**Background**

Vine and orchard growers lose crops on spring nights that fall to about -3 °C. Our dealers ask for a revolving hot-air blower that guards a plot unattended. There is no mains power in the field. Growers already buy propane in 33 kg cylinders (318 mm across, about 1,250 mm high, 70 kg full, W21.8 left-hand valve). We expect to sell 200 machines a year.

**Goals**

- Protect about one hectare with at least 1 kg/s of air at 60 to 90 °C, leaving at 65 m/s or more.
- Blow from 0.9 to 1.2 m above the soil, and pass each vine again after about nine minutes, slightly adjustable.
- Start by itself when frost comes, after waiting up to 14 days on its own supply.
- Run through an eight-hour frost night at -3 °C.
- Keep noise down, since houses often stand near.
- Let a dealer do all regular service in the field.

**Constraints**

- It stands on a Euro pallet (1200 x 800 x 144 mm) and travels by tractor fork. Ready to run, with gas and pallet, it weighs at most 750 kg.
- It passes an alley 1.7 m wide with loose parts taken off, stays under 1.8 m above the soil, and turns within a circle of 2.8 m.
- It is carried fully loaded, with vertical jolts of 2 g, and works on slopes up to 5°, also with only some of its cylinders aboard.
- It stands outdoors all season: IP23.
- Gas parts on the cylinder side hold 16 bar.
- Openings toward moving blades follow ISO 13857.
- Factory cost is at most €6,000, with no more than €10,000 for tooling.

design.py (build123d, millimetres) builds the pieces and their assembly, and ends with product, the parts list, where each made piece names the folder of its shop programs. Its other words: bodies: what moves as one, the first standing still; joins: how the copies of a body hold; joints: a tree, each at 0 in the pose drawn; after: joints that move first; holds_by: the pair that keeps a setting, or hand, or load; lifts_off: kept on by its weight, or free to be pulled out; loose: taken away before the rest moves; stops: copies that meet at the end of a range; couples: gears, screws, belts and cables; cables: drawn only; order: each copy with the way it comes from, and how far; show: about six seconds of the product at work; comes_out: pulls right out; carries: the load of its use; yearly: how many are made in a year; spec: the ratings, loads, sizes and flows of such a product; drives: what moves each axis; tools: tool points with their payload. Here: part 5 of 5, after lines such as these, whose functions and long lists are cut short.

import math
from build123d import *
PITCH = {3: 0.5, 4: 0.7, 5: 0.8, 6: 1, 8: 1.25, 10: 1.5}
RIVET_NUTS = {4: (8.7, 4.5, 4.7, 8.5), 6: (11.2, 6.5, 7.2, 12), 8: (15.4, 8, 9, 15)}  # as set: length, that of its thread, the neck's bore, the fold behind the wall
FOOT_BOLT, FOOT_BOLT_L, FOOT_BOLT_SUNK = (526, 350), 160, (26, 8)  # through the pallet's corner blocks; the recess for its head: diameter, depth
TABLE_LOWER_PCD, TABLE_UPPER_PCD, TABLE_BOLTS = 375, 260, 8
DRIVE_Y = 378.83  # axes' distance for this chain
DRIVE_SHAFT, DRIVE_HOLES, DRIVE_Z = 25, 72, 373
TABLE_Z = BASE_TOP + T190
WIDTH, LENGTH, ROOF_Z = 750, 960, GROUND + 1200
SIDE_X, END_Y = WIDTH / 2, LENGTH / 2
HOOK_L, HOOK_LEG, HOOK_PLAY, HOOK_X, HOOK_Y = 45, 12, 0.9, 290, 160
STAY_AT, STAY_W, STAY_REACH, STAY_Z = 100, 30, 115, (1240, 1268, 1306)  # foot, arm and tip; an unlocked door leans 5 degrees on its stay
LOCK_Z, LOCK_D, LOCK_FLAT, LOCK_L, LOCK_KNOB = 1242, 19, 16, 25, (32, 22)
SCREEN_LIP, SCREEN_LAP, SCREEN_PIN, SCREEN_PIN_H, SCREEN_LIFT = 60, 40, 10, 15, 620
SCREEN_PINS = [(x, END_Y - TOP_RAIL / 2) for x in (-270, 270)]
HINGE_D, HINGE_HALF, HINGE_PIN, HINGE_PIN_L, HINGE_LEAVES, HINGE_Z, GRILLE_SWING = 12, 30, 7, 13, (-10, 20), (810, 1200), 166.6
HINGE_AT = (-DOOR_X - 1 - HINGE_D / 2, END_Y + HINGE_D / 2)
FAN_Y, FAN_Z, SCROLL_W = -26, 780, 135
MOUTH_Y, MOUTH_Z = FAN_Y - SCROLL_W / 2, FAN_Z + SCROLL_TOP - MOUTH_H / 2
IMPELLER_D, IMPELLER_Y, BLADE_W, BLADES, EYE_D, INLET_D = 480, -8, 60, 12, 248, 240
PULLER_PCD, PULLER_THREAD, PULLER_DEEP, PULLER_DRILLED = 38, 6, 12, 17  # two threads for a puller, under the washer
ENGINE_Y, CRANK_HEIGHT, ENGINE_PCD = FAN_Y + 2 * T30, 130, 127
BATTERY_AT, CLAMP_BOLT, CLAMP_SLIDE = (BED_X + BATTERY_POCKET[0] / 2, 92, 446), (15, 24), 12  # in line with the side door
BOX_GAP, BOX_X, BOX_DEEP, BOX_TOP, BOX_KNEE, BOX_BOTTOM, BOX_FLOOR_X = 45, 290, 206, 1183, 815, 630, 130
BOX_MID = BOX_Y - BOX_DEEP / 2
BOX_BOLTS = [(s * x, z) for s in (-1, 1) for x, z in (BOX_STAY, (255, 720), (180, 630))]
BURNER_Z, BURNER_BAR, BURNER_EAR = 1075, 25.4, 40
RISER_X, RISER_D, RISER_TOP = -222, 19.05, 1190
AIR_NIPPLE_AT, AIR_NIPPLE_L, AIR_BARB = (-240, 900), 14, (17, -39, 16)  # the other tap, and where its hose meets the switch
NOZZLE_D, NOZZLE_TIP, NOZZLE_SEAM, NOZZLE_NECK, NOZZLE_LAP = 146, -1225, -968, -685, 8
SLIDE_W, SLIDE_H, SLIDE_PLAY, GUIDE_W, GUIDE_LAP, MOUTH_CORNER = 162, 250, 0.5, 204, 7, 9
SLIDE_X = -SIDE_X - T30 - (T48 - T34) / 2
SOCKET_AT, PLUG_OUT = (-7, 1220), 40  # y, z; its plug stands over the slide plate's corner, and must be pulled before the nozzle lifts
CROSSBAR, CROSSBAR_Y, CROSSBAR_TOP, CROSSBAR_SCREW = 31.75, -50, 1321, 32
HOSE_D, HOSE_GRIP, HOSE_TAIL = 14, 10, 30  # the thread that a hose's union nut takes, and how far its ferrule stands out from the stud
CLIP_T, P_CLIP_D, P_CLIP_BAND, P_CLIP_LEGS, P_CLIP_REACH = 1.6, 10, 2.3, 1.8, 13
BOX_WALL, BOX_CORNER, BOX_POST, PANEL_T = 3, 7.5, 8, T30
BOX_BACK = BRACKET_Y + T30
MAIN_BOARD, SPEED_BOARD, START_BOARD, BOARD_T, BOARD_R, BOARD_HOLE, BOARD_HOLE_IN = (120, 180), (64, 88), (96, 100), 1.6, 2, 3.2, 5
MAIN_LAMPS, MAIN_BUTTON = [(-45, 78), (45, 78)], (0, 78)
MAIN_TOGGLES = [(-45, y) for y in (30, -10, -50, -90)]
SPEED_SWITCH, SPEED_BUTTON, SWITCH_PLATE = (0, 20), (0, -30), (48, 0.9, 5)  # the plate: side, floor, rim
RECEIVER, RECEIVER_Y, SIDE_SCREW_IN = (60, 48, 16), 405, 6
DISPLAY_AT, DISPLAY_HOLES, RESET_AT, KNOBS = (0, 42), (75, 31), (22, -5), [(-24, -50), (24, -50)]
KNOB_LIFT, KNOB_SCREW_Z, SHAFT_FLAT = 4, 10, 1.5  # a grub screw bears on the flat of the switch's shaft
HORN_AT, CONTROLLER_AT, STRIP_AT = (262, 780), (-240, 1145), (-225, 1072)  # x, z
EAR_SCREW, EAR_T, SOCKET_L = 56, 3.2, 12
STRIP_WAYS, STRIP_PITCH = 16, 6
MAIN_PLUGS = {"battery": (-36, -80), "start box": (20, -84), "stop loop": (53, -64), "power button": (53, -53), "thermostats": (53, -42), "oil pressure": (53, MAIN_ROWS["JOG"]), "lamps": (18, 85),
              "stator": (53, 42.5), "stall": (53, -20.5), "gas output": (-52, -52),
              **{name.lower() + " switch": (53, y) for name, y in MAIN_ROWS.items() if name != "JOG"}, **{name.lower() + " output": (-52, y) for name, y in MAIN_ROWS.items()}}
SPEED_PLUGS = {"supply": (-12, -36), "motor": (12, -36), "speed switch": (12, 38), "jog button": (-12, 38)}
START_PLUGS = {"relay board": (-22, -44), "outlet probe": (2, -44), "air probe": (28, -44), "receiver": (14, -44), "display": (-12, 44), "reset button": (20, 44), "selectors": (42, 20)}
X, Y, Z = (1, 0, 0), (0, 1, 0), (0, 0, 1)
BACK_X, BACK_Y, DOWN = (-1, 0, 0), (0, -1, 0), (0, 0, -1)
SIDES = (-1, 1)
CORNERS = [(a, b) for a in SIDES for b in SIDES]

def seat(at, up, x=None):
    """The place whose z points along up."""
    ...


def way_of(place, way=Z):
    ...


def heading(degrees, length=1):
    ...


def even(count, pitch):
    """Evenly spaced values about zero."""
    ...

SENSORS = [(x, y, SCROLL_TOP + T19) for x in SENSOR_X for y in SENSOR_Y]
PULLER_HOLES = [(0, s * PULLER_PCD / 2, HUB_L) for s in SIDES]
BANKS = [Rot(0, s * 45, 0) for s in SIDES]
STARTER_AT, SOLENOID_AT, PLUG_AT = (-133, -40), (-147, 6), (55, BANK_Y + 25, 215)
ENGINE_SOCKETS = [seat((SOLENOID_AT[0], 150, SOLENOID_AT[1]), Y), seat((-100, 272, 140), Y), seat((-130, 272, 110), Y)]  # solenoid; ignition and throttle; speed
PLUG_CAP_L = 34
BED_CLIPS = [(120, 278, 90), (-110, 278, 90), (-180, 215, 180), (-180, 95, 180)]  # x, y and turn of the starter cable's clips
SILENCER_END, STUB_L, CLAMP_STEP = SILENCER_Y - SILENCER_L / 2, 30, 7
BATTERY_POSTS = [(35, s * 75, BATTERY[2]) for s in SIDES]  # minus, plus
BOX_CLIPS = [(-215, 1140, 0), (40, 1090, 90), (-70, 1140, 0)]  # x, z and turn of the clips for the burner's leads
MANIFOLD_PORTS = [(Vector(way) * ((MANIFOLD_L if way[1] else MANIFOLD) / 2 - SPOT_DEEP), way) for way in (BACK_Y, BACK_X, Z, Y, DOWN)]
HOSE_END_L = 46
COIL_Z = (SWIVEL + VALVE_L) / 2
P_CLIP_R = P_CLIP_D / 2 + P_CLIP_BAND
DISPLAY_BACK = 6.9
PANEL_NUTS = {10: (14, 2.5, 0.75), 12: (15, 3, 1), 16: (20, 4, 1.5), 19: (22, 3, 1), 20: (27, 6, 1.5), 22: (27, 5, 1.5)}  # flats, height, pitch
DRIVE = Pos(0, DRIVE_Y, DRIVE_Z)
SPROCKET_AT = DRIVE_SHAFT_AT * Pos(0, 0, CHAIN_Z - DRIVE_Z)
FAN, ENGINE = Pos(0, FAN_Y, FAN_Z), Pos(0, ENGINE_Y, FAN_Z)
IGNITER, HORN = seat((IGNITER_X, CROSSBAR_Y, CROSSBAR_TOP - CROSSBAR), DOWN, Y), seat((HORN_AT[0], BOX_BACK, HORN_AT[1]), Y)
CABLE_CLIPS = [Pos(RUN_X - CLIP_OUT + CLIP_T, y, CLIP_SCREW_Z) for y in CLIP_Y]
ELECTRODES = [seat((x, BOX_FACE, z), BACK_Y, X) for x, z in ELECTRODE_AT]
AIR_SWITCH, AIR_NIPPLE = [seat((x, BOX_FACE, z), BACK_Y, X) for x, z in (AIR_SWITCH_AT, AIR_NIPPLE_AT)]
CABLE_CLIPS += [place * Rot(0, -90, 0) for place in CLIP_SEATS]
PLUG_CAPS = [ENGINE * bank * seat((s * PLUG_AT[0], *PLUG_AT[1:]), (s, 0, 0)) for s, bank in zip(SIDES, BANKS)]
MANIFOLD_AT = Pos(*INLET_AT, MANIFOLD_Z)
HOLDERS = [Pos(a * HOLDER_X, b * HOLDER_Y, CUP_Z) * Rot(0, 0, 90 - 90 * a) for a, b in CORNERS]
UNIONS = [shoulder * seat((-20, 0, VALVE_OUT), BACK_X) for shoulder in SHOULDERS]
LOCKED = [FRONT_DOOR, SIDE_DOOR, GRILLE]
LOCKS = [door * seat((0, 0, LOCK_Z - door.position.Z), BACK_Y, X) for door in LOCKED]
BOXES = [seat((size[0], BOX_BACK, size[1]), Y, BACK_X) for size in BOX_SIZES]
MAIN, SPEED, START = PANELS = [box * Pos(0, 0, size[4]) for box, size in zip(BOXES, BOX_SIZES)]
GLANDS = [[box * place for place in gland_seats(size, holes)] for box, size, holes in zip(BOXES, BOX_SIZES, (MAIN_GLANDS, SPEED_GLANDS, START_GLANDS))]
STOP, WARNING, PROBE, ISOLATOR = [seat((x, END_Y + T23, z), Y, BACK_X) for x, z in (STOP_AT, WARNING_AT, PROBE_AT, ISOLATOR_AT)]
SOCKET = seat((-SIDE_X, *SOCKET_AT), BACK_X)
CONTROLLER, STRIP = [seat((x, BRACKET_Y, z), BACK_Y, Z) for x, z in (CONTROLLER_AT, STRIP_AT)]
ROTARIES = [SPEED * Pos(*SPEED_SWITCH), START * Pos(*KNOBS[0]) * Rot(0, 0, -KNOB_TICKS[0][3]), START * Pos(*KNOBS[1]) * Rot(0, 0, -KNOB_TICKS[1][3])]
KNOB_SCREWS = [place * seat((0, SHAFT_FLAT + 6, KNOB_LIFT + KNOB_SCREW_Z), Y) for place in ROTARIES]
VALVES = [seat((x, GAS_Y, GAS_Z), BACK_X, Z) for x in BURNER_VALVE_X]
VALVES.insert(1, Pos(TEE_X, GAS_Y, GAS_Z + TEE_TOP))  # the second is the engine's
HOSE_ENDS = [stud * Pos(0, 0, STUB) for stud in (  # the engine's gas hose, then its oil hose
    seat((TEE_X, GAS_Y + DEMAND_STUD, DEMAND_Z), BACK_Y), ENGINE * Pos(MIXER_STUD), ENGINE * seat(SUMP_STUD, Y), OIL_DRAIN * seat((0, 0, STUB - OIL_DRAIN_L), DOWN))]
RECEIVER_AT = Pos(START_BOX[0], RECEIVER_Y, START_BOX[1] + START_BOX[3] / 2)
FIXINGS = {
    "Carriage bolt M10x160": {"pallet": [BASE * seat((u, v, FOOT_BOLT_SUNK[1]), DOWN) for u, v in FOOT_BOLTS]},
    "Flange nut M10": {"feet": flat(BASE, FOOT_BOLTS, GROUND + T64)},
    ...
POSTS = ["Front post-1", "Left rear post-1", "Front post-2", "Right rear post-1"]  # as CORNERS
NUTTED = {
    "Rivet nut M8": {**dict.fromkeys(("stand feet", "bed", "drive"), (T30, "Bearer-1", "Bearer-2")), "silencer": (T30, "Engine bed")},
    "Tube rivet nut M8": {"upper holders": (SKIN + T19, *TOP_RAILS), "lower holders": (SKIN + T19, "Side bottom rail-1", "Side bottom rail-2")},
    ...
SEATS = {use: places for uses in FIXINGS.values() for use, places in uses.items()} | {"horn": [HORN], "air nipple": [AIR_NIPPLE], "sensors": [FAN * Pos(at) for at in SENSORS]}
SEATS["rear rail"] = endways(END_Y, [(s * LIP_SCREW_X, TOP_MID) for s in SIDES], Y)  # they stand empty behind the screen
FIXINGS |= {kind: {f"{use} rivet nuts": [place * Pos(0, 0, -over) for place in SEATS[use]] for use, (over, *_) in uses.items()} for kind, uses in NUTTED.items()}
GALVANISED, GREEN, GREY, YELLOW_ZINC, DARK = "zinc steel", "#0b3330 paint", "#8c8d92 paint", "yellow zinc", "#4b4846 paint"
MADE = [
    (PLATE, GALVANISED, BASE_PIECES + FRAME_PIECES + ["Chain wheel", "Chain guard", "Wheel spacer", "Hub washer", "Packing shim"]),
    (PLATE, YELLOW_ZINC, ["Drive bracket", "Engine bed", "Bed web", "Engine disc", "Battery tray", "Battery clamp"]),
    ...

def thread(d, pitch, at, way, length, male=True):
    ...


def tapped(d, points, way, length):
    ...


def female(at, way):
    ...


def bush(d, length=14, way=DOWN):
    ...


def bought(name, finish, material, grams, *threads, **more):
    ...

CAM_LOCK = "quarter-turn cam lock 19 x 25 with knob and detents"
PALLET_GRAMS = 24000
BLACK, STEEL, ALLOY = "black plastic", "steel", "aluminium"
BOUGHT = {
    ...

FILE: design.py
    "Rotary switch": bought("rotary switch M10, 30 degree detents", BLACK, "PA6", 14, bush(10, 7, Z)),
    "Knob": bought("skirted knob for a 6 shaft, with M3 insert", BLACK, "ABS", 6, *tapped(3, [(0, 9, KNOB_SCREW_Z)], BACK_Y, 6)),
    "Knob screw": {"bought": "ISO4026 M3x6"},
    "Switch plate": bought("dial plate 48 x 48 for a rotary switch", BLACK, "ABS", 5),
    "Receiver": bought("potted radio receiver for remote start, 12 V 0.2 W, with adhesive pad", BLACK, "ABS", 60),
    "Display": bought("LCD module 1602 on spacers, 5 V", "#5d6b4a plastic", "FR4", 35),
    "Horn": bought("disc horn 12 V 36 W, M6 stud", "black paint", STEEL, 240, thread(6, PITCH[6], (0, 0, 0), DOWN, 12)),
    "Lock barrel": bought(CAM_LOCK, "chrome", "zinc", 27, bush(19, LOCK_L)),
    "Lock plug": bought(CAM_LOCK, "black paint", "zinc", 85, *tapped(4, [(0, 0, -LOCK_L - 2.1)], Z, 9)),
    "Lock cam": bought("straight cam 50 for a cam lock", GALVANISED, STEEL, 13),
    **{f"Bolt M{d}x{length}": bought(f"serrated hex flange bolt M{d} x {length}, class 8.8, zinc plated, DIN 6921", GALVANISED, STEEL, round(0.0062 * d * d * (length + 2.2 * d), 1),
                                     thread(d, PITCH[d], (0, 0, 0), DOWN, length)) for d, length in ((10, 50), (10, 25), (8, 20), (8, 16), (6, 60), (6, 25), (6, 20), (6, 16), (6, 10))},
    **{f"Button screw {size}": {"bought": f"ISO7380 {size}", "finish": GALVANISED} for size in ("M8x20", "M6x16")},  # they stand in the weather
    **{f"Screw {size}": {"bought": f"ISO7045 {size}"} for size in ("M5x10", "M4x12", "M4x6", "M3x10", "M3x6")},
    "Screen pin": bought("locating pin 10 x 15 with M6 stud", GALVANISED, STEEL, 10, thread(6, PITCH[6], (0, 0, 0), DOWN, 13)),
    "Carriage bolt M10x160": bought("carriage bolt M10 x 160, zinc plated, DIN 603", GALVANISED, STEEL, 108, thread(10, PITCH[10], (0, 0, -FOOT_BOLT_L), Z, 32)),
    "Flange nut M10": bought("serrated hex flange nut M10, zinc plated, DIN 6923", GALVANISED, STEEL, 13, thread(10, PITCH[10], (0, 0, 0), Z, 10, False)),
    "Hinge pin": bought("weld-on lift-off hinge 60, half with the pin", GALVANISED, STEEL, 36),
    "Hinge socket": bought("weld-on lift-off hinge 60, half with the socket", GREEN, STEEL, 30),
    **{name: bought(f"steel rivet nut M{d}, {kind}", GALVANISED, STEEL, grams, *tapped(d, [(0, 0, -RIVET_NUTS[d][0])], Z, RIVET_NUTS[d][1]), set=True)
       for name, (d, kind, grams) in zip(NUTTED, ((8, "reduced head, for walls of 3 to 4.5", 6.5), (8, "reduced head, for walls to 3", 6.4), (6, "reduced head, for walls to 3", 3.8),
                                                  (6, "reduced head, for walls of 3 to 4.5", 3.9), (4, "reduced head, for walls to 2", 1.4), (4, "reduced head, for walls of 2 to 3.5", 1.5),
                                                  (4, "reduced head, for walls to 2", 1.4)))},
    **{f"Nut M{d}": bought(f"panel nut M{d} x {pitch}", "chrome", "brass", round(0.0068 * high * (1.1 * flats ** 2 - d * d), 1), thread(d, pitch, (0, 0, 0), Z, high, False))
       for d, (flats, high, pitch) in PANEL_NUTS.items()},
}
pieces = {name: {"folder": name.lower().replace(" ", "_"), "material": material, "finish": finish} for material, finish, names in MADE for name in names} | BOUGHT
pieces["Manifold"]["threads"] = [female(*port_at) for port_at in MANIFOLD_PORTS]
pieces["Hub"]["threads"] = tapped(PULLER_THREAD, PULLER_HOLES, DOWN, PULLER_DEEP)


def named(piece, count, first=1):
    return [f"{piece}-{k}" for k in range(first, first + count)]


def copy(name):
    """A piece's only copy goes by the piece's name here."""
    return name if name[0] == "@" or name[-1].isdigit() else name + "-1"


def fixings(use):
    """Name and place of each screw or nut of one use."""
    for kind, uses in FIXINGS.items():
        if use in uses:
            before = sum(len(uses[other]) for other in list(uses)[:list(uses).index(use)])
            return list(zip(named(kind, len(uses[use]), before + 1), uses[use]))


def join(kind, piece, *others):
    return [[copy(piece), copy(other), kind] for other in others]


CORNER_COVERS = list(zip(named("Corner panel", 2) + named("Wide corner panel", 2), named("Corner lining", 2) + named("Wide corner lining", 2)))
HUNG_BY = {"Front door": named("Door hook", 2), "Side door": named("Door hook", 2, 3), "Grille": named("Hinge socket", 2), "Nozzle panel": named("Door hook", 2, 5)}
FOUR = range(1, 5)
joins = [  # welds are MIG on steel, TIG on stainless and on sheet under 1.5
    *[pair for k in FOUR for pair in join("weld", f"Leg-{k}", f"Foot-{k}", f"Base long rail-{2 - k % 2}", f"Base cross rail-{(k + 1) // 2}") + join("rests", f"Foot-{k}", "Pallet")],
    *[pair for k in (3, 4) for pair in join("weld", f"Base cross rail-{k}", *named("Base long rail", 2), "Seat plate")],
    *[pair for k, post_name in enumerate(POSTS) for pair in join("weld", post_name, f"Post cap-{k + 1}", f"Side bottom rail-{k // 2 + 1}", ("Left top rail", "Right top rail")[k // 2],
                                                                 *(["Front bottom rail", "Front top rail"], ["Rear bottom rail", "Middle rail", "Rear top rail"])[k % 2])],
    *[pair for name in named("Bearer", 2) for pair in join("weld", name, "Front bottom rail", "Rear bottom rail", "Deck plate")],
    *join("weld", "Left rear post", *named("Hinge pin", 2)), *join("weld", "Right rear post", "Grille stop"), *join("weld", "Right top rail", *named("Side stop", 2)),
    *join("weld", "Front bottom rail", "Tray strip-1", *named("Door stop", 2)), *join("weld", "Side bottom rail-2", *named("Door stop", 2, 3)), *join("weld", "Rear bottom rail", "Tray strip-2"),
    *join("weld", "Front top rail", "Keeper-1"), *join("weld", "Right top rail", "Keeper-2"), *join("weld", "Rear top rail", "Keeper-3"),
    *join("weld", "Left top rail", *named("Clip tab", 2), "Hanger tab"),
    *[[name, copy(hosts[k * len(hosts) // len(SEATS[use])]), "crimp"]
      for uses in NUTTED.values() for use, (_, *hosts) in uses.items() for k, (name, _) in enumerate(fixings(f"{use} rivet nuts"))],
    *join("snap", "Drain spout", "Floor tray"), *join("weld", "Floor tray", *named("Chain skid", 2)), *join("weld", "Chain guard", *named("Wheel spacer", TABLE_BOLTS)),
    *join("weld", "Engine bed", *named("Bed web", 2), "Battery tray"), *join("glue", "Start box", "Receiver"),
    *join("glue", "Battery tray", "Battery pad-1", "Battery pad-2", "Battery pad-4"), *join("glue", "Engine bed", "Battery pad-3"),
    *join("weld", "Impeller back", "Hub", *named("Blade", BLADES)), *join("weld", "Impeller shroud", *named("Blade", BLADES)),
    *join("weld", "Scroll wrap", "Scroll engine side", "Scroll inlet side", "Outlet floor", "Mouth plate"), *join("weld", "Scroll engine side", "Scroll cover"),
    *[pair for name in ("Outlet floor", "Mouth plate") for pair in join("weld", name, "Scroll engine side", "Scroll inlet side")], *join("weld", "Outlet floor", "Mouth plate"),
    *[pair for name in named("Flange lintel", 2) for pair in join("weld", name, *named("Flange upright", 2))], *join("weld", "Hanger", "Flange lintel-2"),
    *join("weld", "Exhaust pipe", "Exhaust flange"), *join("clamp", "Exhaust clamp-1", "Silencer", "Exhaust pipe"), *join("clamp", "Exhaust clamp-2", "Silencer", "Tail pipe"),
    *join("weld", "Box back", "Box wall", "Inlet ring", *named("Box spacer", len(BOX_BOLTS))), *join("weld", "Box wall", "Box front"),
    *join("weld", "Burner bar", *named("Burner end", 2), "Riser", "Shield cheek-1", "Earth pin"), *join("weld", "Flame shield", *named("Shield cheek", 2)),  # the second cheek slides on the bar
    *join("weld", "Crossbar", *named("Crossbar end", 2), *named("Inlet plate", 2)),
    *join("crimp", "Link pipe", "Bulkhead tee", "Bulkhead elbow"), *join("crimp", "Feed pipe", "Bulkhead tee", "Elbow union-1"),  # cutting rings under union nuts
    *join("crimp", "Burner pipe", "Elbow union-2", "Straight union"), *join("clamp", "Burner pipe", *named("Pipe clip", 2)),
    *[pair for door, hung_by in HUNG_BY.items() for pair in join("weld", door, *hung_by)],
    *[pair for door, rail_name in (("Front door", "Front bottom rail"), ("Side door", "Side bottom rail-2")) for hook in HUNG_BY[door] for pair in join("rests", hook, rail_name)],
    *join("weld", "Screen", *named("Screen cheek", 2)), *join("weld", "Front door", "Door stay-1"), *join("weld", "Side door", "Door stay-2"),
    *[pair for panel, mat in (("Front door", "Front"), ("Side door", "Side"), ("Nozzle panel", "Nozzle"), ("Hatch", "Hatch"), ("Roof", "Roof"), ("Lower panel", "Lower"), ("Screen", "Screen"))
      for pair in join("glue", panel, mat + " lining")],
    *[[panel, mat, "glue"] for panel, mat in CORNER_COVERS],
    *[pair for k in FOUR for pair in join("weld", f"Cup back-{k}", f"Cup front-{k}", f"Cup floor-{k}", *named("Splice", 2, 2 * k - 1)) + join("weld", f"Cup front-{k}", f"Cup floor-{k}")
      + join("rests", f"Cylinder-{k}", f"Cup floor-{k}") + join("tie", f"Strap-{k}", f"Cradle-{k}", f"Cylinder-{k}")],  # a ratchet pulls the strap tight
    *[pair for name in named("Transition half", 2) for pair in join("weld", name, "Slide plate", "Nozzle tube")],
    *join("weld", "Transition half-1", "Transition half-2"), *join("weld", "Nozzle tube", "Nozzle tip"),
]


def first(*names):
    return {"put": [copy(name) for name in names]}


def step(way, travel, *names):
    return {**first(*names), "from": [round(v, 4) for v in Vector(way)], "travel": travel}


def moved(name, *moves):
    return {**first(name), "path": [[round(v, 4) for v in move] for move in moves]}


def group(name, *steps):
    return {"group": name, "steps": list(steps)}


def screwed(*uses):
    """Each use in turn; screws that point the same way go in together."""
    steps = []
    for use in uses:
        ways = {}
        for name, place in fixings(use):
            ways.setdefault(tuple(round(v, 4) for v in way_of(place)), []).append(name)
        size = name.split("-")[0].split("x")
        steps += [step(way, int(size[1]) + 2 if len(size) > 1 else 32, *names) for way, names in ways.items()]
    return steps


def nutted(*uses):
    """Rivet nuts are set once their piece has its coat."""
    return screwed(*[f"{use} rivet nuts" for use in uses])


def singly(use, travel):
    return [step(way_of(place), travel, name) for name, place in fixings(use)]


def fed(use, travel, *moves):
    """One by one, where a screw is brought to its hole from the side."""
    return [moved(name, way_of(place) * travel, *moves) for name, place in fixings(use)]


def door_steps(k, *inside):
    door, out = list(HUNG_BY)[k], way_of(LOCKED[k], BACK_Y)
    return group(door, first(door), step(DOWN if inside else out, 30, *HUNG_BY[door]), step(out, 40, f"Lock barrel-{k + 1}", f"Lock plug-{k + 1}"), *screwed(f"lock {k + 1}"),
                 *[step(-out, STAY_REACH + 10, name) for name in inside])


def knob_steps(k):
    return step(Y, 20, f"Knob-{k}"), step(way_of(KNOB_SCREWS[k - 1]), 10, f"Knob screw-{k}")


def hose_end_steps(*numbers):
    return [step(way_of(HOSE_ENDS[k - 1]), 2 * HOSE_GRIP, f"Hose end-{k}") for k in numbers]


def holder_steps(k):
    return group(f"holder {k}", first(f"Cup back-{k}"), step(DOWN, 20, f"Cup floor-{k}"), step(way_of(HOLDERS[k - 1], X), 150, f"Cup front-{k}"),
                 step(Z, 80, *named("Splice", 2, 2 * k - 1)), step(Z, 60, f"Cradle-{k}"), *screwed(f"splices {k}"))


HOOK_LIFT, STAY_DROP = (0, 0, HOOK_LEG), (0, 0, -22)
order = [
    first("Pallet"), *screwed("pallet"),
    group("base", first(*named("Leg", 4)), step(DOWN, 20, *named("Foot", 4)), step(Z, 60, *named("Base long rail", 2)), step(Z, 60, *named("Base cross rail", 4)), step(Z, 30, "Seat plate")),
    step(Z, 50, "@base"), *screwed("feet"), step(Z, 80, "Turntable lower ring", "Turntable upper ring"),
    group("chain guard", first("Chain guard"), step(Z, 20, *named("Wheel spacer", TABLE_BOLTS))), step(Z, 60, "@chain guard"), step(Z, 50, "Chain wheel"), *screwed("turntable"),
    group("tray", first("Floor tray"), step(Z, 60, *named("Chain skid", 2)), step(DOWN, 20, "Drain spout"), step(DOWN, 40, "Oil drain"), *screwed("oil drain")),
    group("frame", first(*POSTS), step(DOWN, 80, "Front bottom rail", "Rear bottom rail", *named("Side bottom rail", 2)), step(Y, 60, "Middle rail"),
          step(DOWN, 80, *named("Bearer", 2)), step(DOWN, 30, "Deck plate", *named("Tray strip", 2)), step(Z, 1000, *named("Door stop", 4)),
          step(Z, 60, "Front top rail", "Rear top rail", "Left top rail", "Right top rail"),
          step(Y, 20, *named("Hinge pin", 2)), step(Y, 40, "Grille stop"), step(X, 60, *named("Side stop", 2)),
          step(Z, 20, *named("Post cap", 4)), *[step(way_of(door, BACK_Y), 60, f"Keeper-{k + 1}") for k, door in enumerate(LOCKED)],
          step(BACK_X, 60, *named("Clip tab", 2), "Hanger tab"),
          *nutted("stand feet", "bed", "drive", "upper holders", "lower holders", "roof", "roof top", "rear rail", "corner panels", "lower panel", "screen", "shelf", "crossbar", "brackets"),
          step(DOWN, 80, "@tray"), *screwed("tray")),
    step(Z, 100, "@frame"), *screwed("deck"),
    group("drive", first("Drive bracket"), step(Z, 120, "Gearbox", "Rotation motor", "Drive shaft"), *screwed("gearbox"), step(way_of(SPROCKET_AT, X), 20, "Drive key"),
          step(DOWN, 40, "Sprocket"), step(way_of(SPROCKET_AT, X), 20, "Set screw")),
    step(Z, 1100, "@drive"), {**first("Chain"), "in_place": "wound"}, *screwed("drive"),  # a joining link closes the chain

    group("engine", first("Engine bed"), step(BACK_Y, 60, "Bed web-1"), step(Y, 140, "Bed web-2"), step(X, 20, "Battery tray"), *nutted("silencer", "battery clamp", "bed clips"),
          step(Z, 40, "Engine", "Engine cowl", "Exhaust manifold", "Oil cap", "Dipstick", *named("Plug cap", 2), "Crankshaft"), *screwed("engine feet"), *hose_end_steps(3),
          step(Z, 20, *named("Cable clip", len(BED_CLIPS), 3)), *screwed("bed clips")),
    moved("@engine", (0, 0, 20), (-30, 0, 0), (0, 0, 1000)), *singly("bed", 300), step(BACK_Y, 100, "Engine disc"), *screwed("disc"), step(X, 20, "Crank key"),
    group("impeller", first("Hub"), step(BACK_Y, 80, "Impeller back"), step(BACK_Y, 120, *named("Blade", BLADES)), step(BACK_Y, 20, "Impeller shroud")),
    step(BACK_Y, 500, "@impeller"), step(BACK_Y, 60, "Hub washer"), step(BACK_Y, 60, "Hub bolt"),

    group("scroll", first("Scroll engine side"), step(Y, 20, "Scroll cover"), step(BACK_Y, 40, "Scroll wrap"), step(BACK_Y, 150, "Outlet floor"), step(BACK_Y, 40, "Scroll inlet side"), step(BACK_X, 30, "Mouth plate"),
          *nutted("scroll", "stand", "burner box", "sensors"), step(Z, 70, *named("Thermostat", 3), "Heat probe")),
    moved("@scroll", (0, -SCROLL_W - 40, 0), (WIDTH, 0, 0)), *singly("scroll", 18), step(BACK_Y, 350, "Scroll stand"), *screwed("stand", "stand feet"),
    group("flange", first(*named("Flange upright", 2)), step(DOWN, 60, "Flange lintel-1"), step(Z, 60, "Flange lintel-2"), step(Z, 20, "Hanger"), *nutted("guides", "mouth")),
    step(BACK_X, 80, "@flange"), *screwed("mouth", "hanger"),
    group("silencer", first("Silencer"), step(Z, 30, "Exhaust clamp-1"), step(BACK_Y, 30, "Exhaust clamp-2")),
    moved("@silencer", (0, 0, 110), (-250, 0, 0)), *screwed("silencer"), moved("Tail pipe", (0, -36, 0), (66, 0, 0), (0, -200, 0), (0, 0, 1100)),

    group("burner", first("Burner bar"), step(X, 120, "Shield cheek-1"), step(Z, 150, "Flame shield"), step(BACK_X, 120, "Shield cheek-2"), step(X, 20, "Burner end-1"),
          step(BACK_X, 20, "Burner end-2"), step(Z, 20, "Riser"), step(DOWN, 140, "Earth pin")),
    group("jet", first("Straight union"), step(DOWN, 10, "Gas jet")),
    group("burner box", first("Box back"), step(Y, 20, "Inlet ring", *named("Box spacer", len(BOX_BOLTS))), step(BACK_Y, 20, "Box wall"), step(BACK_Y, 20, "Box front"),
          *nutted("lid", "electrodes", "air switch", "air nipple", "box clips"), step(Z, 260, "@burner"), *screwed("burner"),
          step(BACK_Y, 120, *named("Electrode", 2), "Air switch", "Air nipple", *named("Cable clip", len(BOX_CLIPS), 3 + len(BED_CLIPS))), *screwed("electrodes", "air switch", "box clips"),
          step(Z, 50, "Box lid"), *screwed("lid"), *nutted("guard"), step(Z, 30, "Inlet guard"), step(Z, 30, "@jet"), *screwed("guard")),
    step(BACK_Y, 400, "@burner box"), *screwed("burner box"),
    group("exhaust", first("Exhaust pipe"), step(X, 20, "Exhaust flange"), step(X, 20, "Exhaust gasket")),
    moved("@exhaust", (0, 0, STUB_L + CLAMP_STEP + 3), (-60, 0, 0), (0, 40, 0), (-250, 0, 0)), *screwed("exhaust"),

    group("gas train", first("Gas tee"), step(X, 20, "Regulator-1"), step(BACK_X, 20, "Regulator-2"), step(X, 20, "Gas filter"), step(X, 20, "Elbow union-1"), step(BACK_X, 20, "Gas valve-1"),
          step(BACK_X, 20, "Gas valve-3"), step(BACK_X, 20, "Elbow union-2"), step(Z, 20, "Gas valve-2"), step(Z, 20, "Demand regulator"), step(Z, 20, *named("Gauge", 2)), step(Z, 20, "Feed pipe"),
          moved("Gas shelf", (0, -70, 0), (0, 0, 200)), *screwed("regulators")),
    moved("@gas train", (0, -30, 0), (0, 0, 300)), step(Z, 40, *named("Packing shim", 4)), *screwed("shelf"),
    moved("Burner pipe", (0, 0, 14), (0, -70, 0), (12, 0, 0), (0, 0, 200)), *[moved(name, (25, 0, 0), (0, 0, 200)) for name in named("Pipe clip", 2) + named("Cable clip", 2)], *singly("clips", 100),
    group("inlets", first("Link pipe"), step(X, 20, "Bulkhead tee"), step(Y, 20, "Bulkhead elbow")),
    group("crossbar", first("Crossbar"), step(X, 20, "Crossbar end-1"), step(BACK_X, 20, "Crossbar end-2"), step(DOWN, 20, *named("Inlet plate", 2)), step(DOWN, 40, "@inlets"), *screwed("bulkheads"),
          *nutted("igniter"), step(DOWN, 20, "Igniter"), *screwed("igniter")),
    moved("@crossbar", (0, -14, 0), (0, 0, 120)), step(Z, 40, *named("Packing shim", 4, 5)), *screwed("crossbar"),
    *hose_end_steps(1, 2, 4),

    step(Z, 200, *named("Battery pad", 4)), moved("Battery", (0, 0, 45), (5, -10, 0), (200, 0, 0)), moved("Battery clamp", (0, 0, 25), (250, 0, 0)), *screwed("battery clamp"),
    group("left bracket", first("Left bracket"), *nutted("controller", "box 1", "box 2"), step(BACK_Y, 20, "Burner controller", "Terminal strip"), *screwed("controller")),
    group("right bracket", first("Right bracket"), *nutted("box 3", "horn"), step(Y, 20, "Horn")),
    moved("@left bracket", (10, 0, 0), (0, 220, 0)), step(Y, 220, "@right bracket"), *screwed("brackets"),
    group("main box", first("Main box"), step(DOWN, 20, *named("Gland", 6)), *screwed("glands 1")),
    group("start box", first("Start box"), step(DOWN, 20, *named("Gland", 4, 9)), *screwed("glands 3"), step(Z, 20, "Receiver")),
    step(Y, 160, "@main box"), step(Y, 160, "Speed box"), step(Y, 160, "@start box"), *screwed("box 1", "box 2", "box 3"), step(Y, 150, "Relay board", "Speed board", "Start board"), *screwed("boards"),
    step(X, 20, *named("Gland", 2, 7)), *screwed("glands 2"),
    group("main panel", first("Main panel"), step(Y, 50, *named("Signal lamp", 2), "Push button-1"), step(BACK_Y, 35, *named("Toggle switch", 4)), *screwed("main lamps", "toggles")),
    group("speed panel", first("Speed panel"), step(Y, 50, "Push button-2"), step(BACK_Y, 25, "Rotary switch-1"), step(Y, 25, "Switch plate"), *screwed("speed button", "speed switch"), *knob_steps(1)),
    group("start panel", first("Start panel"), step(Y, 35, "Reset button"), step(BACK_Y, 25, *named("Rotary switch", 2, 2), "Display"), *screwed("reset", "selectors", "display"), *knob_steps(2), *knob_steps(3)),
    step(Y, 100, "@main panel"), step(Y, 100, "@speed panel"), step(Y, 100, "@start panel"), *screwed("panels"),

    *[item for (panel, mat), (a, b) in zip(CORNER_COVERS, CORNERS) for item in (group(f"lined {panel}", first(panel), step((-a, 0, 0), 30, mat)), step((a, 0, 0), 50, f"@lined {panel}"))],
    *screwed("corner panels"), *[item for k, (a, b) in zip(FOUR, CORNERS) for item in (holder_steps(k), step((a, 0, 0), 50, f"@holder {k}"))], *screwed("upper holders"),
    *fed("lower holders", 30, (0, 0, 1100)),
    group("lower panel", first("Lower panel"), step(BACK_Y, 30, "Lower lining"), step(Y, 55, "Emergency stop", "Signal lamp-3", "Air probe", "Isolator"), *screwed("stop", "probe")),
    step(Y, 80, "@lower panel"), *screwed("lower panel"),
    group("heat shield", first("Heat shield"), *nutted("heat shield")), group("hatch", first("Hatch"), step(X, 30, "Hatch lining")),
    group("Nozzle panel", first("Nozzle panel"), step(DOWN, 30, *HUNG_BY["Nozzle panel"]), *nutted("hatch"), step(BACK_X, 30, "Nozzle socket"), *screwed("socket"), step(X, 40, "Nozzle lining"),
          step(X, 40, "@heat shield"), step(BACK_X, 30, "@hatch"), *screwed("heat shield", "hatch")),
    moved("@Nozzle panel", HOOK_LIFT, (-42, 0, 0), (0, 0, 1100)), step(BACK_X, 30, "Guide back"), step(BACK_X, 30, "Guide spacer"), step(BACK_X, 30, "Guide cover"), *screwed("guides"),
    door_steps(0, "Door stay-1", "Front lining"), moved("@Front door", HOOK_LIFT, (0, -45, 0), STAY_DROP, (0, -150, 0)),
    door_steps(1, "Door stay-2", "Side lining"), moved("@Side door", HOOK_LIFT, (45, 0, 0), STAY_DROP, (450, 0, 0)),
    door_steps(2), moved("@Grille", (0, 0, HINGE_PIN_L + 0.3), (0, 100, 0)),
    *[moved(f"Lock cam-{k + 1}", way_of(lock, DOWN) * 6, (0, 0, -15), way_of(lock, DOWN) * 19, (0, 0, 165)) for k, lock in enumerate(LOCKS)], *fed("cams", 25, (0, 0, 150)),
    group("roof", first("Roof"), step(DOWN, 80, "Roof lining")), step(Z, 150, "@roof"), *screwed("roof", "roof top"),
    group("screen", first("Screen"), step(BACK_Y, 260, *named("Screen cheek", 2)), step(BACK_Y, 260, "Screen lining")), *screwed("screen"), step(Z, SCREEN_LIFT, "@screen"),
    step(Z, 60, "Roof nipple", "Tank plug"), step(Z, 20, "Manifold"), *[step(way, 20, f"Check valve-{k}") for k, (_, way) in zip(FOUR, MANIFOLD_PORTS)],

    group("nozzle", first("Transition half-1"), step(BACK_Y, 30, "Transition half-2"), step(X, 20, "Slide plate"), step(BACK_X, 30, "Nozzle tube"), step(BACK_X, 30, "Nozzle tip")),
    step(Z, 450, "@nozzle"), step(BACK_X, PLUG_OUT, "Nozzle plug"),
    *[step(Z, 1100, f"Cylinder-{k}", f"Cylinder valve-{k}") for k in FOUR], *[step(Z, 320, f"Strap-{k}", f"Ratchet-{k}") for k in FOUR],
    *[step(way_of(union), 20, f"Hose union-{k}") for k, union in zip(FOUR, UNIONS)],
]


def placed(steps):
    return [name for item in steps for name in (placed(item["steps"]) if "group" in item else item["put"]) if name[0] != "@"]


def in_group(name):
    return placed([item for item in order if item.get("group") == name])


fixed = ["Pallet-1", *in_group("base"), *in_group("chain guard"), "Chain wheel-1", "Turntable lower ring-1", *[name for use in ("pallet", "feet", "turntable") for name, _ in fixings(use)]]
moving = {"drive shaft": ["Drive shaft-1", "Drive key-1", "Sprocket-1", "Set screw-1"], "nozzle": in_group("nozzle"), "plug": ["Nozzle plug-1"],
          "impeller": in_group("impeller") + ["Crankshaft-1", "Crank key-1", "Hub washer-1", "Hub bolt-1"], "screen": in_group("screen"),
          "grille": [name for name in in_group("Grille") if name != "Lock plug-3"], "grille lock": ["Lock plug-3", "Lock cam-3", fixings("cams")[2][0]]}


def lead(d, finish, *points):
    """A cable on the cabinet; a point is x, y, z, or a place whose z it follows."""
    through = [["cabinet", list(p.position), list(way_of(p))] if isinstance(p, Location) else ["cabinet", list(p)] for p in points]
    return {"d": d, "finish": finish, "through": through}


def out_of(place, z=0):
    return place * Pos(0, 0, z)


def into(place, z=0):
    return place * seat((0, 0, z), DOWN)


def on_board(box, plug):
    return BOXES[box] * Pos(*(MAIN_PLUGS, SPEED_PLUGS, START_PLUGS)[box][plug], BOX_WALL + BOX_POST + BOARD_T)


def leaving(box, gland, plug, aside=0):
    """From a plug on the board, out through a gland; two leads in one gland lie aside from its middle."""
    way_out = GLANDS[box][gland].position + Vector(aside, 0, 0), way_of(GLANDS[box][gland])
    return on_board(box, plug), out_of(seat(*way_out), -10), out_of(seat(*way_out), 22)


def entering(box, gland, plug):
    return into(GLANDS[box][gland], 22), into(GLANDS[box][gland], -10), into(on_board(box, plug))


def on_strip(side, k, way):
    """At the strip's terminal k, on one of its sides."""
    return STRIP * seat((side * 13, even(STRIP_WAYS, STRIP_PITCH)[k], 9), way)


def in_clip(k, way, strand=None):
    """Through a cable clip: in its middle, or as one of three strands."""
    aside = Vector() if strand is None else heading(90 + 120 * strand, 2.5)
    return CABLE_CLIPS[k] * seat((P_CLIP_R + aside.X, 0, P_CLIP_REACH + aside.Y), way)


HOSES = [  # over the roof, from each cylinder to the manifold
    [(-393, -400, 1545), (-267, -430, 1405), (-130, -445, 1356), (95, -390, 1358), (260, -290, 1370)],
    [(-385, 340, 1572), (-315, 190, 1450), (-285, -40, 1364), (-190, -190, 1354), (-30, -160, 1356), (120, -118, 1370)],
    [(395, -320, 1585), (325, -190, 1530)],
    [(330, 340, 1578), (205, 250, 1505), (215, 110, 1425), (285, 20, 1380)]]
PLUS, MINUS = [Pos(BATTERY_AT) * Pos(at) * Pos(0, 0, 18) for at in BATTERY_POSTS[::-1]]
STARTER = ENGINE * seat((SOLENOID_AT[0], 68, SOLENOID_AT[1]), Y)
LOOMS, COILS = [into(ENGINE * place, SOCKET_L) for place in ENGINE_SOCKETS], [valve * seat((-28, 35, COIL_Z), X) for valve in VALVES]
SENSOR_TOPS = [FAN * Pos(at) * Pos(0, 0, 24) for at in SENSORS]
RUBBER, RED, GREY_LEAD, BLUE = "black rubber", "red plastic", "grey plastic", "blue plastic"

# One rail: 12 V from the 30 Ah battery, charged by the engine's 16 A alternator, through the isolator. Nothing crosses the turning joint.
#   Starter, 150 A: 16 mm2 straight from the isolator, clipped to the bed, and back from the crankcase.
#   Relay board, 15 A fuse: 2 x 2.5 mm2 from the isolator. Each output has a fuse and 0.75 mm2, the burner 1.5; switches, loop, lamps and start board lie behind 2 A.
#     The power button pulls in K6, which holds itself through the stop loop: emergency stop, nozzle plug and 150 C thermostat. K7 comes in with K1, and feeds K1 to K4 and the jog button.
#       A break in the loop, 6 s of running without oil pressure or 3 s of stalled rotation drop them all, in either mode, and they stay off until the button is pressed again.
#     The first toggle chooses hand, off or automatic. By hand, K1 is on, and the engine's key and the second and third toggle work K2 to K4; else the start board works all four.
#     The alternator's stator leads come by way of the terminal strip to two transistors. One tells that the crankshaft turns, from 150 rpm; the other that the engine runs, from 800.
#     K1, 1.5 A, fuse 3 A: ignition in the engine loom, and through K9 the engine's gas valve by way of the terminal strip. K9 shuts it 2 s after the crankshaft stands.
#     K2, 2.4 A, fuse 5 A: starter solenoid. K8 blocks it while the engine runs; cranking, at 250 rpm, doesn't reach that.
#     K3, 4.6 A, fuse 7.5 A: burner controller. Once its leads show full speed and a flow of air, it feeds the igniter and both burner valves; the flame rod keeps them open.
#       Its flame contact feeds the speed board, whose MOSFET drives the rotation motor: 1.4 A for 200 N m. A comparator ends each pulse at 1.8 A, which is 300 N m,
#       and reports a stall to the relay board by way of the terminal strip.
#       The worm holds the cabinet: no brake, no encoder. The jog button, fuse 3 A, feeds that board too; a diode in each feed keeps them apart.
#     K4, 1.2 A, fuse 3 A: the engine's full-speed solenoid.
#     K5, 3.3 A, fuse 5 A, armed by the fourth toggle: horn and warning lamps. They sound when K6 drops; by hand, on the 120 C or the 50 C thermostat, side by side;
#       in automatic mode, on the start board's word only, so that they are silent while the machine waits for frost.
#   Start board, 5 V 5 mA from its own regulator: display, selectors, reset button, receiver, air probe, and the outlet probe by way of the terminal strip. It sees the engine run.
#     It cranks until the engine fires, idles a minute, then gives full speed and heat; it ends with two minutes of cold air, and gives the alarm on a failed start, a stall or a cold or hot outlet.
#   Waiting for frost takes 37 mA: K6 13, the dimmed power lamp 2, the start board 5, the receiver 17. That is 0.9 Ah a day, and 17 days to half the battery.
#     The start board reads the battery; at 12.3 V, after some ten days, it runs the engine for an hour without the burner, and gives the alarm if that fails.
# Each cable is drawn as one sheath that ends on one plug; its cores, the return among them, fan out to the plugs beside it
cables = [
    *[lead(HOSE_D, RUBBER, out_of(union, HOSE_END_L), *way, into(MANIFOLD_AT * seat(*port_at), HOSE_END_L)) for union, way, port_at in zip(UNIONS, HOSES, MANIFOLD_PORTS)],
    lead(HOSE_D, RUBBER, out_of(HOSE_ENDS[0], HOSE_TAIL), seat((92, 228, 1198), (-0.25, 0, -1)), into(HOSE_ENDS[1], HOSE_TAIL)),  # its bow takes up the engine's shake
    lead(HOSE_D, RUBBER, out_of(HOSE_ENDS[2], HOSE_TAIL), (-142, 300, 676), (-205, 368, 585), (-244, 393, 470), into(HOSE_ENDS[3], HOSE_TAIL)),
    *[lead(5, RUBBER, out_of(cap, PLUG_CAP_L), (ENGINE * bank * Pos(s * 112, 200, 200)).position, ENGINE * bank * seat((s * 60, 238, 180), (-s, 0, 0))) for s, bank, cap in zip(SIDES, BANKS, PLUG_CAPS)],
    lead(8, RED, PLUS, (296, 225, 676), (270, 350, 655), ISOLATOR * Pos(-5, 0, -45)),
    lead(8, RED, into(ISOLATOR * Pos(5, 0), -45), (218, 350, 648), (180, 282, 660), in_clip(2, Y), in_clip(3, Y), (-152, 254, 658), in_clip(4, Y), in_clip(5, Y), (-178, 25, 690), (-170, 5, 760), STARTER),
    lead(8, RUBBER, MINUS, (275, 50, 684), (200, 135, 700), seat((95, 150, 700), BACK_X)),
    lead(6, RED, *leaving(0, 0, "battery"), (-130, 372, 745), (120, 385, 655), ISOLATOR * Pos(0, 5, -45)),
    lead(6, RUBBER, *leaving(0, 1, "starter output"), (-208, 335, 762), (-192, 260, 772), (-156, 190, 786), LOOMS[0]),
    lead(6, GREY_LEAD, *leaving(0, 2, "burner output"), (-254, 345, 772), (-260, 314, 812), (-250, 312, 980), on_strip(-1, 11, X)),
    lead(5, RUBBER, *leaving(0, 3, "throttle output"), (-148, 404, 772), (-120, 388, 825), (-104, 335, 905), LOOMS[1]),
    lead(4, RUBBER, on_strip(-1, 8, BACK_X), (-224, 318, 985), (-170, 305, 915), LOOMS[2]),
    lead(6, GREY_LEAD, on_strip(-1, 0, BACK_X), (-158, 322, 1026), (-124, 338, 1034), (-122, 386, 1072), (-148, 406, 1116), *entering(1, 0, "supply")),
    lead(6, RUBBER, *leaving(1, 1, "motor"), (-150, 420, 1146), (-122, 442, 1070), (-95, 422, 760), (40, 392, 600), DRIVE * seat((115, 0, 135 + SOCKET_L), DOWN)),
    lead(6, GREY_LEAD, *leaving(0, 4, "start box"), (-165, 410, 755), (60, 416, 745), (172, 404, 756), *entering(2, 0, "relay board")),
    lead(4, "white plastic", on_strip(-1, 5, BACK_X), (-205, 322, 975), (-150, 322, 860), (-120, 345, 795), (-60, 372, 770), (140, 378, 764), *entering(2, 1, "outlet probe")),
    lead(5, GREY_LEAD, *leaving(2, 2, "air probe"), (122, 394, 740), (30, 405, 630), out_of(PROBE, -20)),
    lead(4, RUBBER, RECEIVER_AT * seat((-RECEIVER[0] / 2, 0, 7), BACK_X), (96, 398, 985), (90, 376, 850), (106, 366, 778), *entering(2, 3, "receiver")),
    lead(3, GREY_LEAD, *leaving(0, 5, "stop loop", -2.3), (-246, 398, 690), (-234, 400, 632), out_of(STOP, -48)),
    lead(4.5, GREY_LEAD, *leaving(0, 5, "horn output", 1.6), (-226, 402, 700), (-166, 402, 630), out_of(WARNING, -42)),
    lead(4.5, GREY_LEAD, into(WARNING * Pos(-5, 0), -42), (-100, 395, 640), (190, 362, 705), seat((HORN_AT[0], BOX_BACK + 20, HORN_AT[1] - 27), Z)),
    lead(5, BLUE, on_strip(1, 8, X), CONTROLLER * seat((-30, -6, 9), X)),
    lead(4, RUBBER, CONTROLLER * seat((-30, -34, 32), BACK_X), (-165, 300, 1084), (-85, 340, 1060), (-60, 398, 1080), COILS[0]),
    lead(4, RUBBER, CONTROLLER * seat((-30, -42, 32), BACK_X), (-160, 305, 1094), (-116, 345, 1078), (-108, 396, 1086), COILS[2]),
    lead(4, RUBBER, on_strip(-1, 3, BACK_X), (-176, 312, 1012), (-112, 326, 1004), (-50, 375, 1030), (48, 425, 1110), (46, 420, 1172), COILS[1]),
    lead(4, RUBBER, CONTROLLER * seat((30, 10, 20), X), (-285, 290, 1266), in_clip(0, BACK_Y, 0), (-300, 70, 1286), (-240, 15, 1274), IGNITER * seat((22, 0, 18), BACK_X)),
    lead(4, RED, CONTROLLER * seat((30, -10, 20), X), (-278, 278, 1258), in_clip(0, BACK_Y, 2), (-310, CROSSBAR_Y, 1274), in_clip(1, BACK_Y, 2), (-300, -345, 1278), (-240, -428, 1230),
         in_clip(6, BACK_Y), (-190, -428, 1085), (-60, -425, 1077), in_clip(7, BACK_Y), (115, -436, 1072), ELECTRODES[1] * seat((0, 1.5, 22), BACK_Y)),
    lead(4, BLUE, CONTROLLER * seat((30, 30, 20), X), (-300, 286, 1262), in_clip(0, BACK_Y, 1), (-316, CROSSBAR_Y, 1272), in_clip(1, BACK_Y, 1), (-310, -350, 1278), (-232, -436, 1236),
         (-186, -440, 1168), AIR_SWITCH * seat((-27 - SOCKET_L, 0, 14), X)),
    lead(6, "white plastic", AIR_SWITCH * seat(AIR_BARB, BACK_Y), (-130, -446, 1020), (-215, -451, 935), into(AIR_NIPPLE, AIR_NIPPLE_L)),  # silicone air hose
    lead(5, RED, IGNITER * seat((-22, 0, 18), BACK_X), (-212, -190, 1278), (-160, -370, 1276), (-95, -434, 1215), in_clip(8, BACK_Y), (-52, -440, 1090), ELECTRODES[0] * seat((0, 1.5, 22), BACK_Y)),
    lead(5, RUBBER, on_strip(1, 15, X), (-302, 296, 1110), (-306, 200, 1215), (-298, 0, 1228), into(SENSOR_TOPS[0] * Pos(5, 0))),
    *[lead(3, BLUE, SENSOR_TOPS[0] * Pos(-5, 0), (SENSOR_TOPS[0].position + top.position) / 2 + Vector(0, 0, 26), into(top * Pos(5, 0))) for top in SENSOR_TOPS[1:3]],
    lead(3, "white plastic", on_strip(1, 13, X), (-290, 294, 1108), (-296, 200, 1210), (-262, -70, 1235), into(SENSOR_TOPS[3])),
    lead(4, RUBBER, on_strip(1, 12, X), (-278, 292, 1106), (-314, 200, 1226), (-310, 70, 1234), (-320, 2, 1222), out_of(SOCKET, -22)),
    *[lead(2, BLUE, on_board(0, name + " switch"), out_of(MAIN * Pos(*at), -20)) for name, at in zip(("engine", "burner", "throttle", "horn"), MAIN_TOGGLES)],
    *[lead(2, RED, on_board(0, plug), out_of(MAIN * Pos(*at), PANEL_T - 42)) for plug, at in zip(("lamps", "lamps", "power button"), MAIN_LAMPS + [MAIN_BUTTON])],
    lead(3, BLUE, on_board(1, "speed switch"), out_of(ROTARIES[0], -14.5)), lead(2, RED, on_board(1, "jog button"), out_of(SPEED * Pos(*SPEED_BUTTON), PANEL_T - 42)),
    lead(4, GREY_LEAD, on_board(2, "display"), out_of(START * Pos(*DISPLAY_AT), -DISPLAY_BACK)), lead(2, RED, on_board(2, "reset button"), out_of(START * Pos(*RESET_AT), PANEL_T - 28)),
    *[lead(2, BLUE, on_board(2, "selectors") * Pos(0, 2 * s), out_of(place, -14.5)) for s, place in zip(SIDES[::-1], ROTARIES[1:])],
    {"d": 4, "finish": RUBBER, "through": [["plug", list(out_of(SOCKET, 38).position), list(BACK_X)], ["nozzle", [-462, 6, 1180]], ["nozzle", [-452, 12, 1060]],  # the plug stays with the nozzle
                                           ["nozzle", [-440, MOUTH_Y + SCROLL_W / 2 + 2, MOUTH_Z - 40], list(BACK_Y)]]},
]

product = {
    "name": "Revolving frost protection heater",
    "yearly": 200,
    "pieces": pieces,
    "bodies": {"base": fixed, "cabinet": [name for name in placed(order) if name not in sum(moving.values(), fixed)], **moving},
    "joins": joins,
    "joints": [
        {"name": "rotation", "type": "hinge", "on": "base", "moves": "cabinet", "at": [0, 0, TABLE_Z + 28], "axis": [0, 0, 1]},
        {"name": "sprocket", "type": "hinge", "on": "cabinet", "moves": "drive shaft", "at": [0, DRIVE_Y, DRIVE_Z + 25], "axis": [0, 0, 1]},
        {"name": "fan", "type": "hinge", "on": "cabinet", "moves": "impeller", "at": [0, ENGINE_Y + 40, FAN_Z], "axis": [0, -1, 0]},
        {"name": "nozzle", "type": "slide", "on": "cabinet", "moves": "nozzle", "at": [SLIDE_X, MOUTH_Y, MOUTH_Z], "axis": [0, 0, 1], "range": [0, SLIDE_H + 10], "comes_out": True,
         "lifts_off": True, "after": {"plug": PLUG_OUT}},
        {"name": "plug", "type": "slide", "on": "cabinet", "moves": "plug", "at": list(SOCKET.position), "axis": list(BACK_X), "range": [0, PLUG_OUT], "loose": True},
        {"name": "screen", "type": "slide", "on": "cabinet", "moves": "screen", "at": [*SCREEN_PINS[0], ROOF_Z], "axis": [0, 0, 1], "range": [0, SCREEN_LIFT], "comes_out": True,
         "lifts_off": True},  # it is free of its pins after 15, and is then carried away
        {"name": "grille", "type": "hinge", "on": "cabinet", "moves": "grille", "at": [*HINGE_AT, HINGE_Z[0]], "axis": [0, 0, 1], "range": [0, GRILLE_SWING], "lifts_off": True,
         "after": {"screen": SCREEN_LIFT, "lock": 90}, "holds_by": ["Lock cam-3", "Keeper-3"]},
        {"name": "lock", "type": "hinge", "on": "grille", "moves": "grille lock", "at": [0, END_Y - LOCK_L / 2, LOCK_Z], "axis": [0, 1, 0], "range": [0, 90], "holds_by": ["Lock plug-3", "Lock barrel-3"]},
    ],
    "stops": [{"joint": "nozzle", "at": 0, "between": ["Slide plate-1", "Guide spacer-1"]}, {"joint": "screen", "at": 0, "between": ["Screen-1", "Roof-1"]},
              {"joint": "grille", "at": 0, "between": ["Grille-1", "Keeper-3"]}, {"joint": "grille", "at": GRILLE_SWING, "between": ["Grille-1", "Cradle-2"]}],
    "couples": [{"follows": "sprocket", "drive": "rotation", "between": ["Sprocket-1", "Chain wheel-1"], "belt": "Chain-1"}],
    "drives": [
        {"joint": "rotation", "by": ["Rotation motor-1", "Drive shaft-1"], "rated": 200, "peak": 300, "speed": 0.73},
        {"joint": "fan", "by": ["Engine-1", "Crankshaft-1"], "rated": 31.6, "peak": 33, "speed": 21600},
    ],
    "tools": [{"on": "Nozzle tip-1", "at": [NOZZLE_TIP, MOUTH_Y, MOUTH_Z], "payload_kg": 0}],
    "cables": cables,
    "order": order,
    "show": [{"move": {"fan": 720}, "seconds": 1}, {"move": {"rotation": 360, "fan": 7920}, "seconds": 6, "steady": True}],
    "carries": [{"on": named("Cup floor", 4), "newtons": 4 * 700}],
    "spec": {
        "grams": 326000 + 4 * 70000 + PALLET_GRAMS,
        "volts": 12, "watts": 120, "ip": 23,
        "hot": {"Flame shield-1": 450, "Burner bar-1": 120, "Burner end-1": 90, "Burner end-2": 90,
                "Exhaust manifold-1": 550, "Exhaust flange-1": 500, "Exhaust pipe-1": 500, "Silencer-1": 300, "Tail pipe-1": 300},
        "loads": [{"joint": "rotation", "newton_metres": 200}, {"joint": "fan", "newton_metres": 32}, {"in": "Manifold-1", "bar": 16}, {"in": "Feed pipe-1", "bar": 16}],
        "mates": [["Manifold-1", "G1/4"]],
        "flows": [{"of": "propane", "bar": 0.5, "in": [RISER_X, BOX_MID, RISER_TOP + 5], "out": [0, BOX_MID, BURNER_Z - BURNER_BAR / 2 + 1], "bore": 2},
                  {"of": "air", "bar": 0.04, "in": [0, BOX_MID, BOX_TOP - 20], "out": [NOZZLE_TIP + 80, MOUTH_Y, MOUTH_Z], "bore": 50}],
    },
}
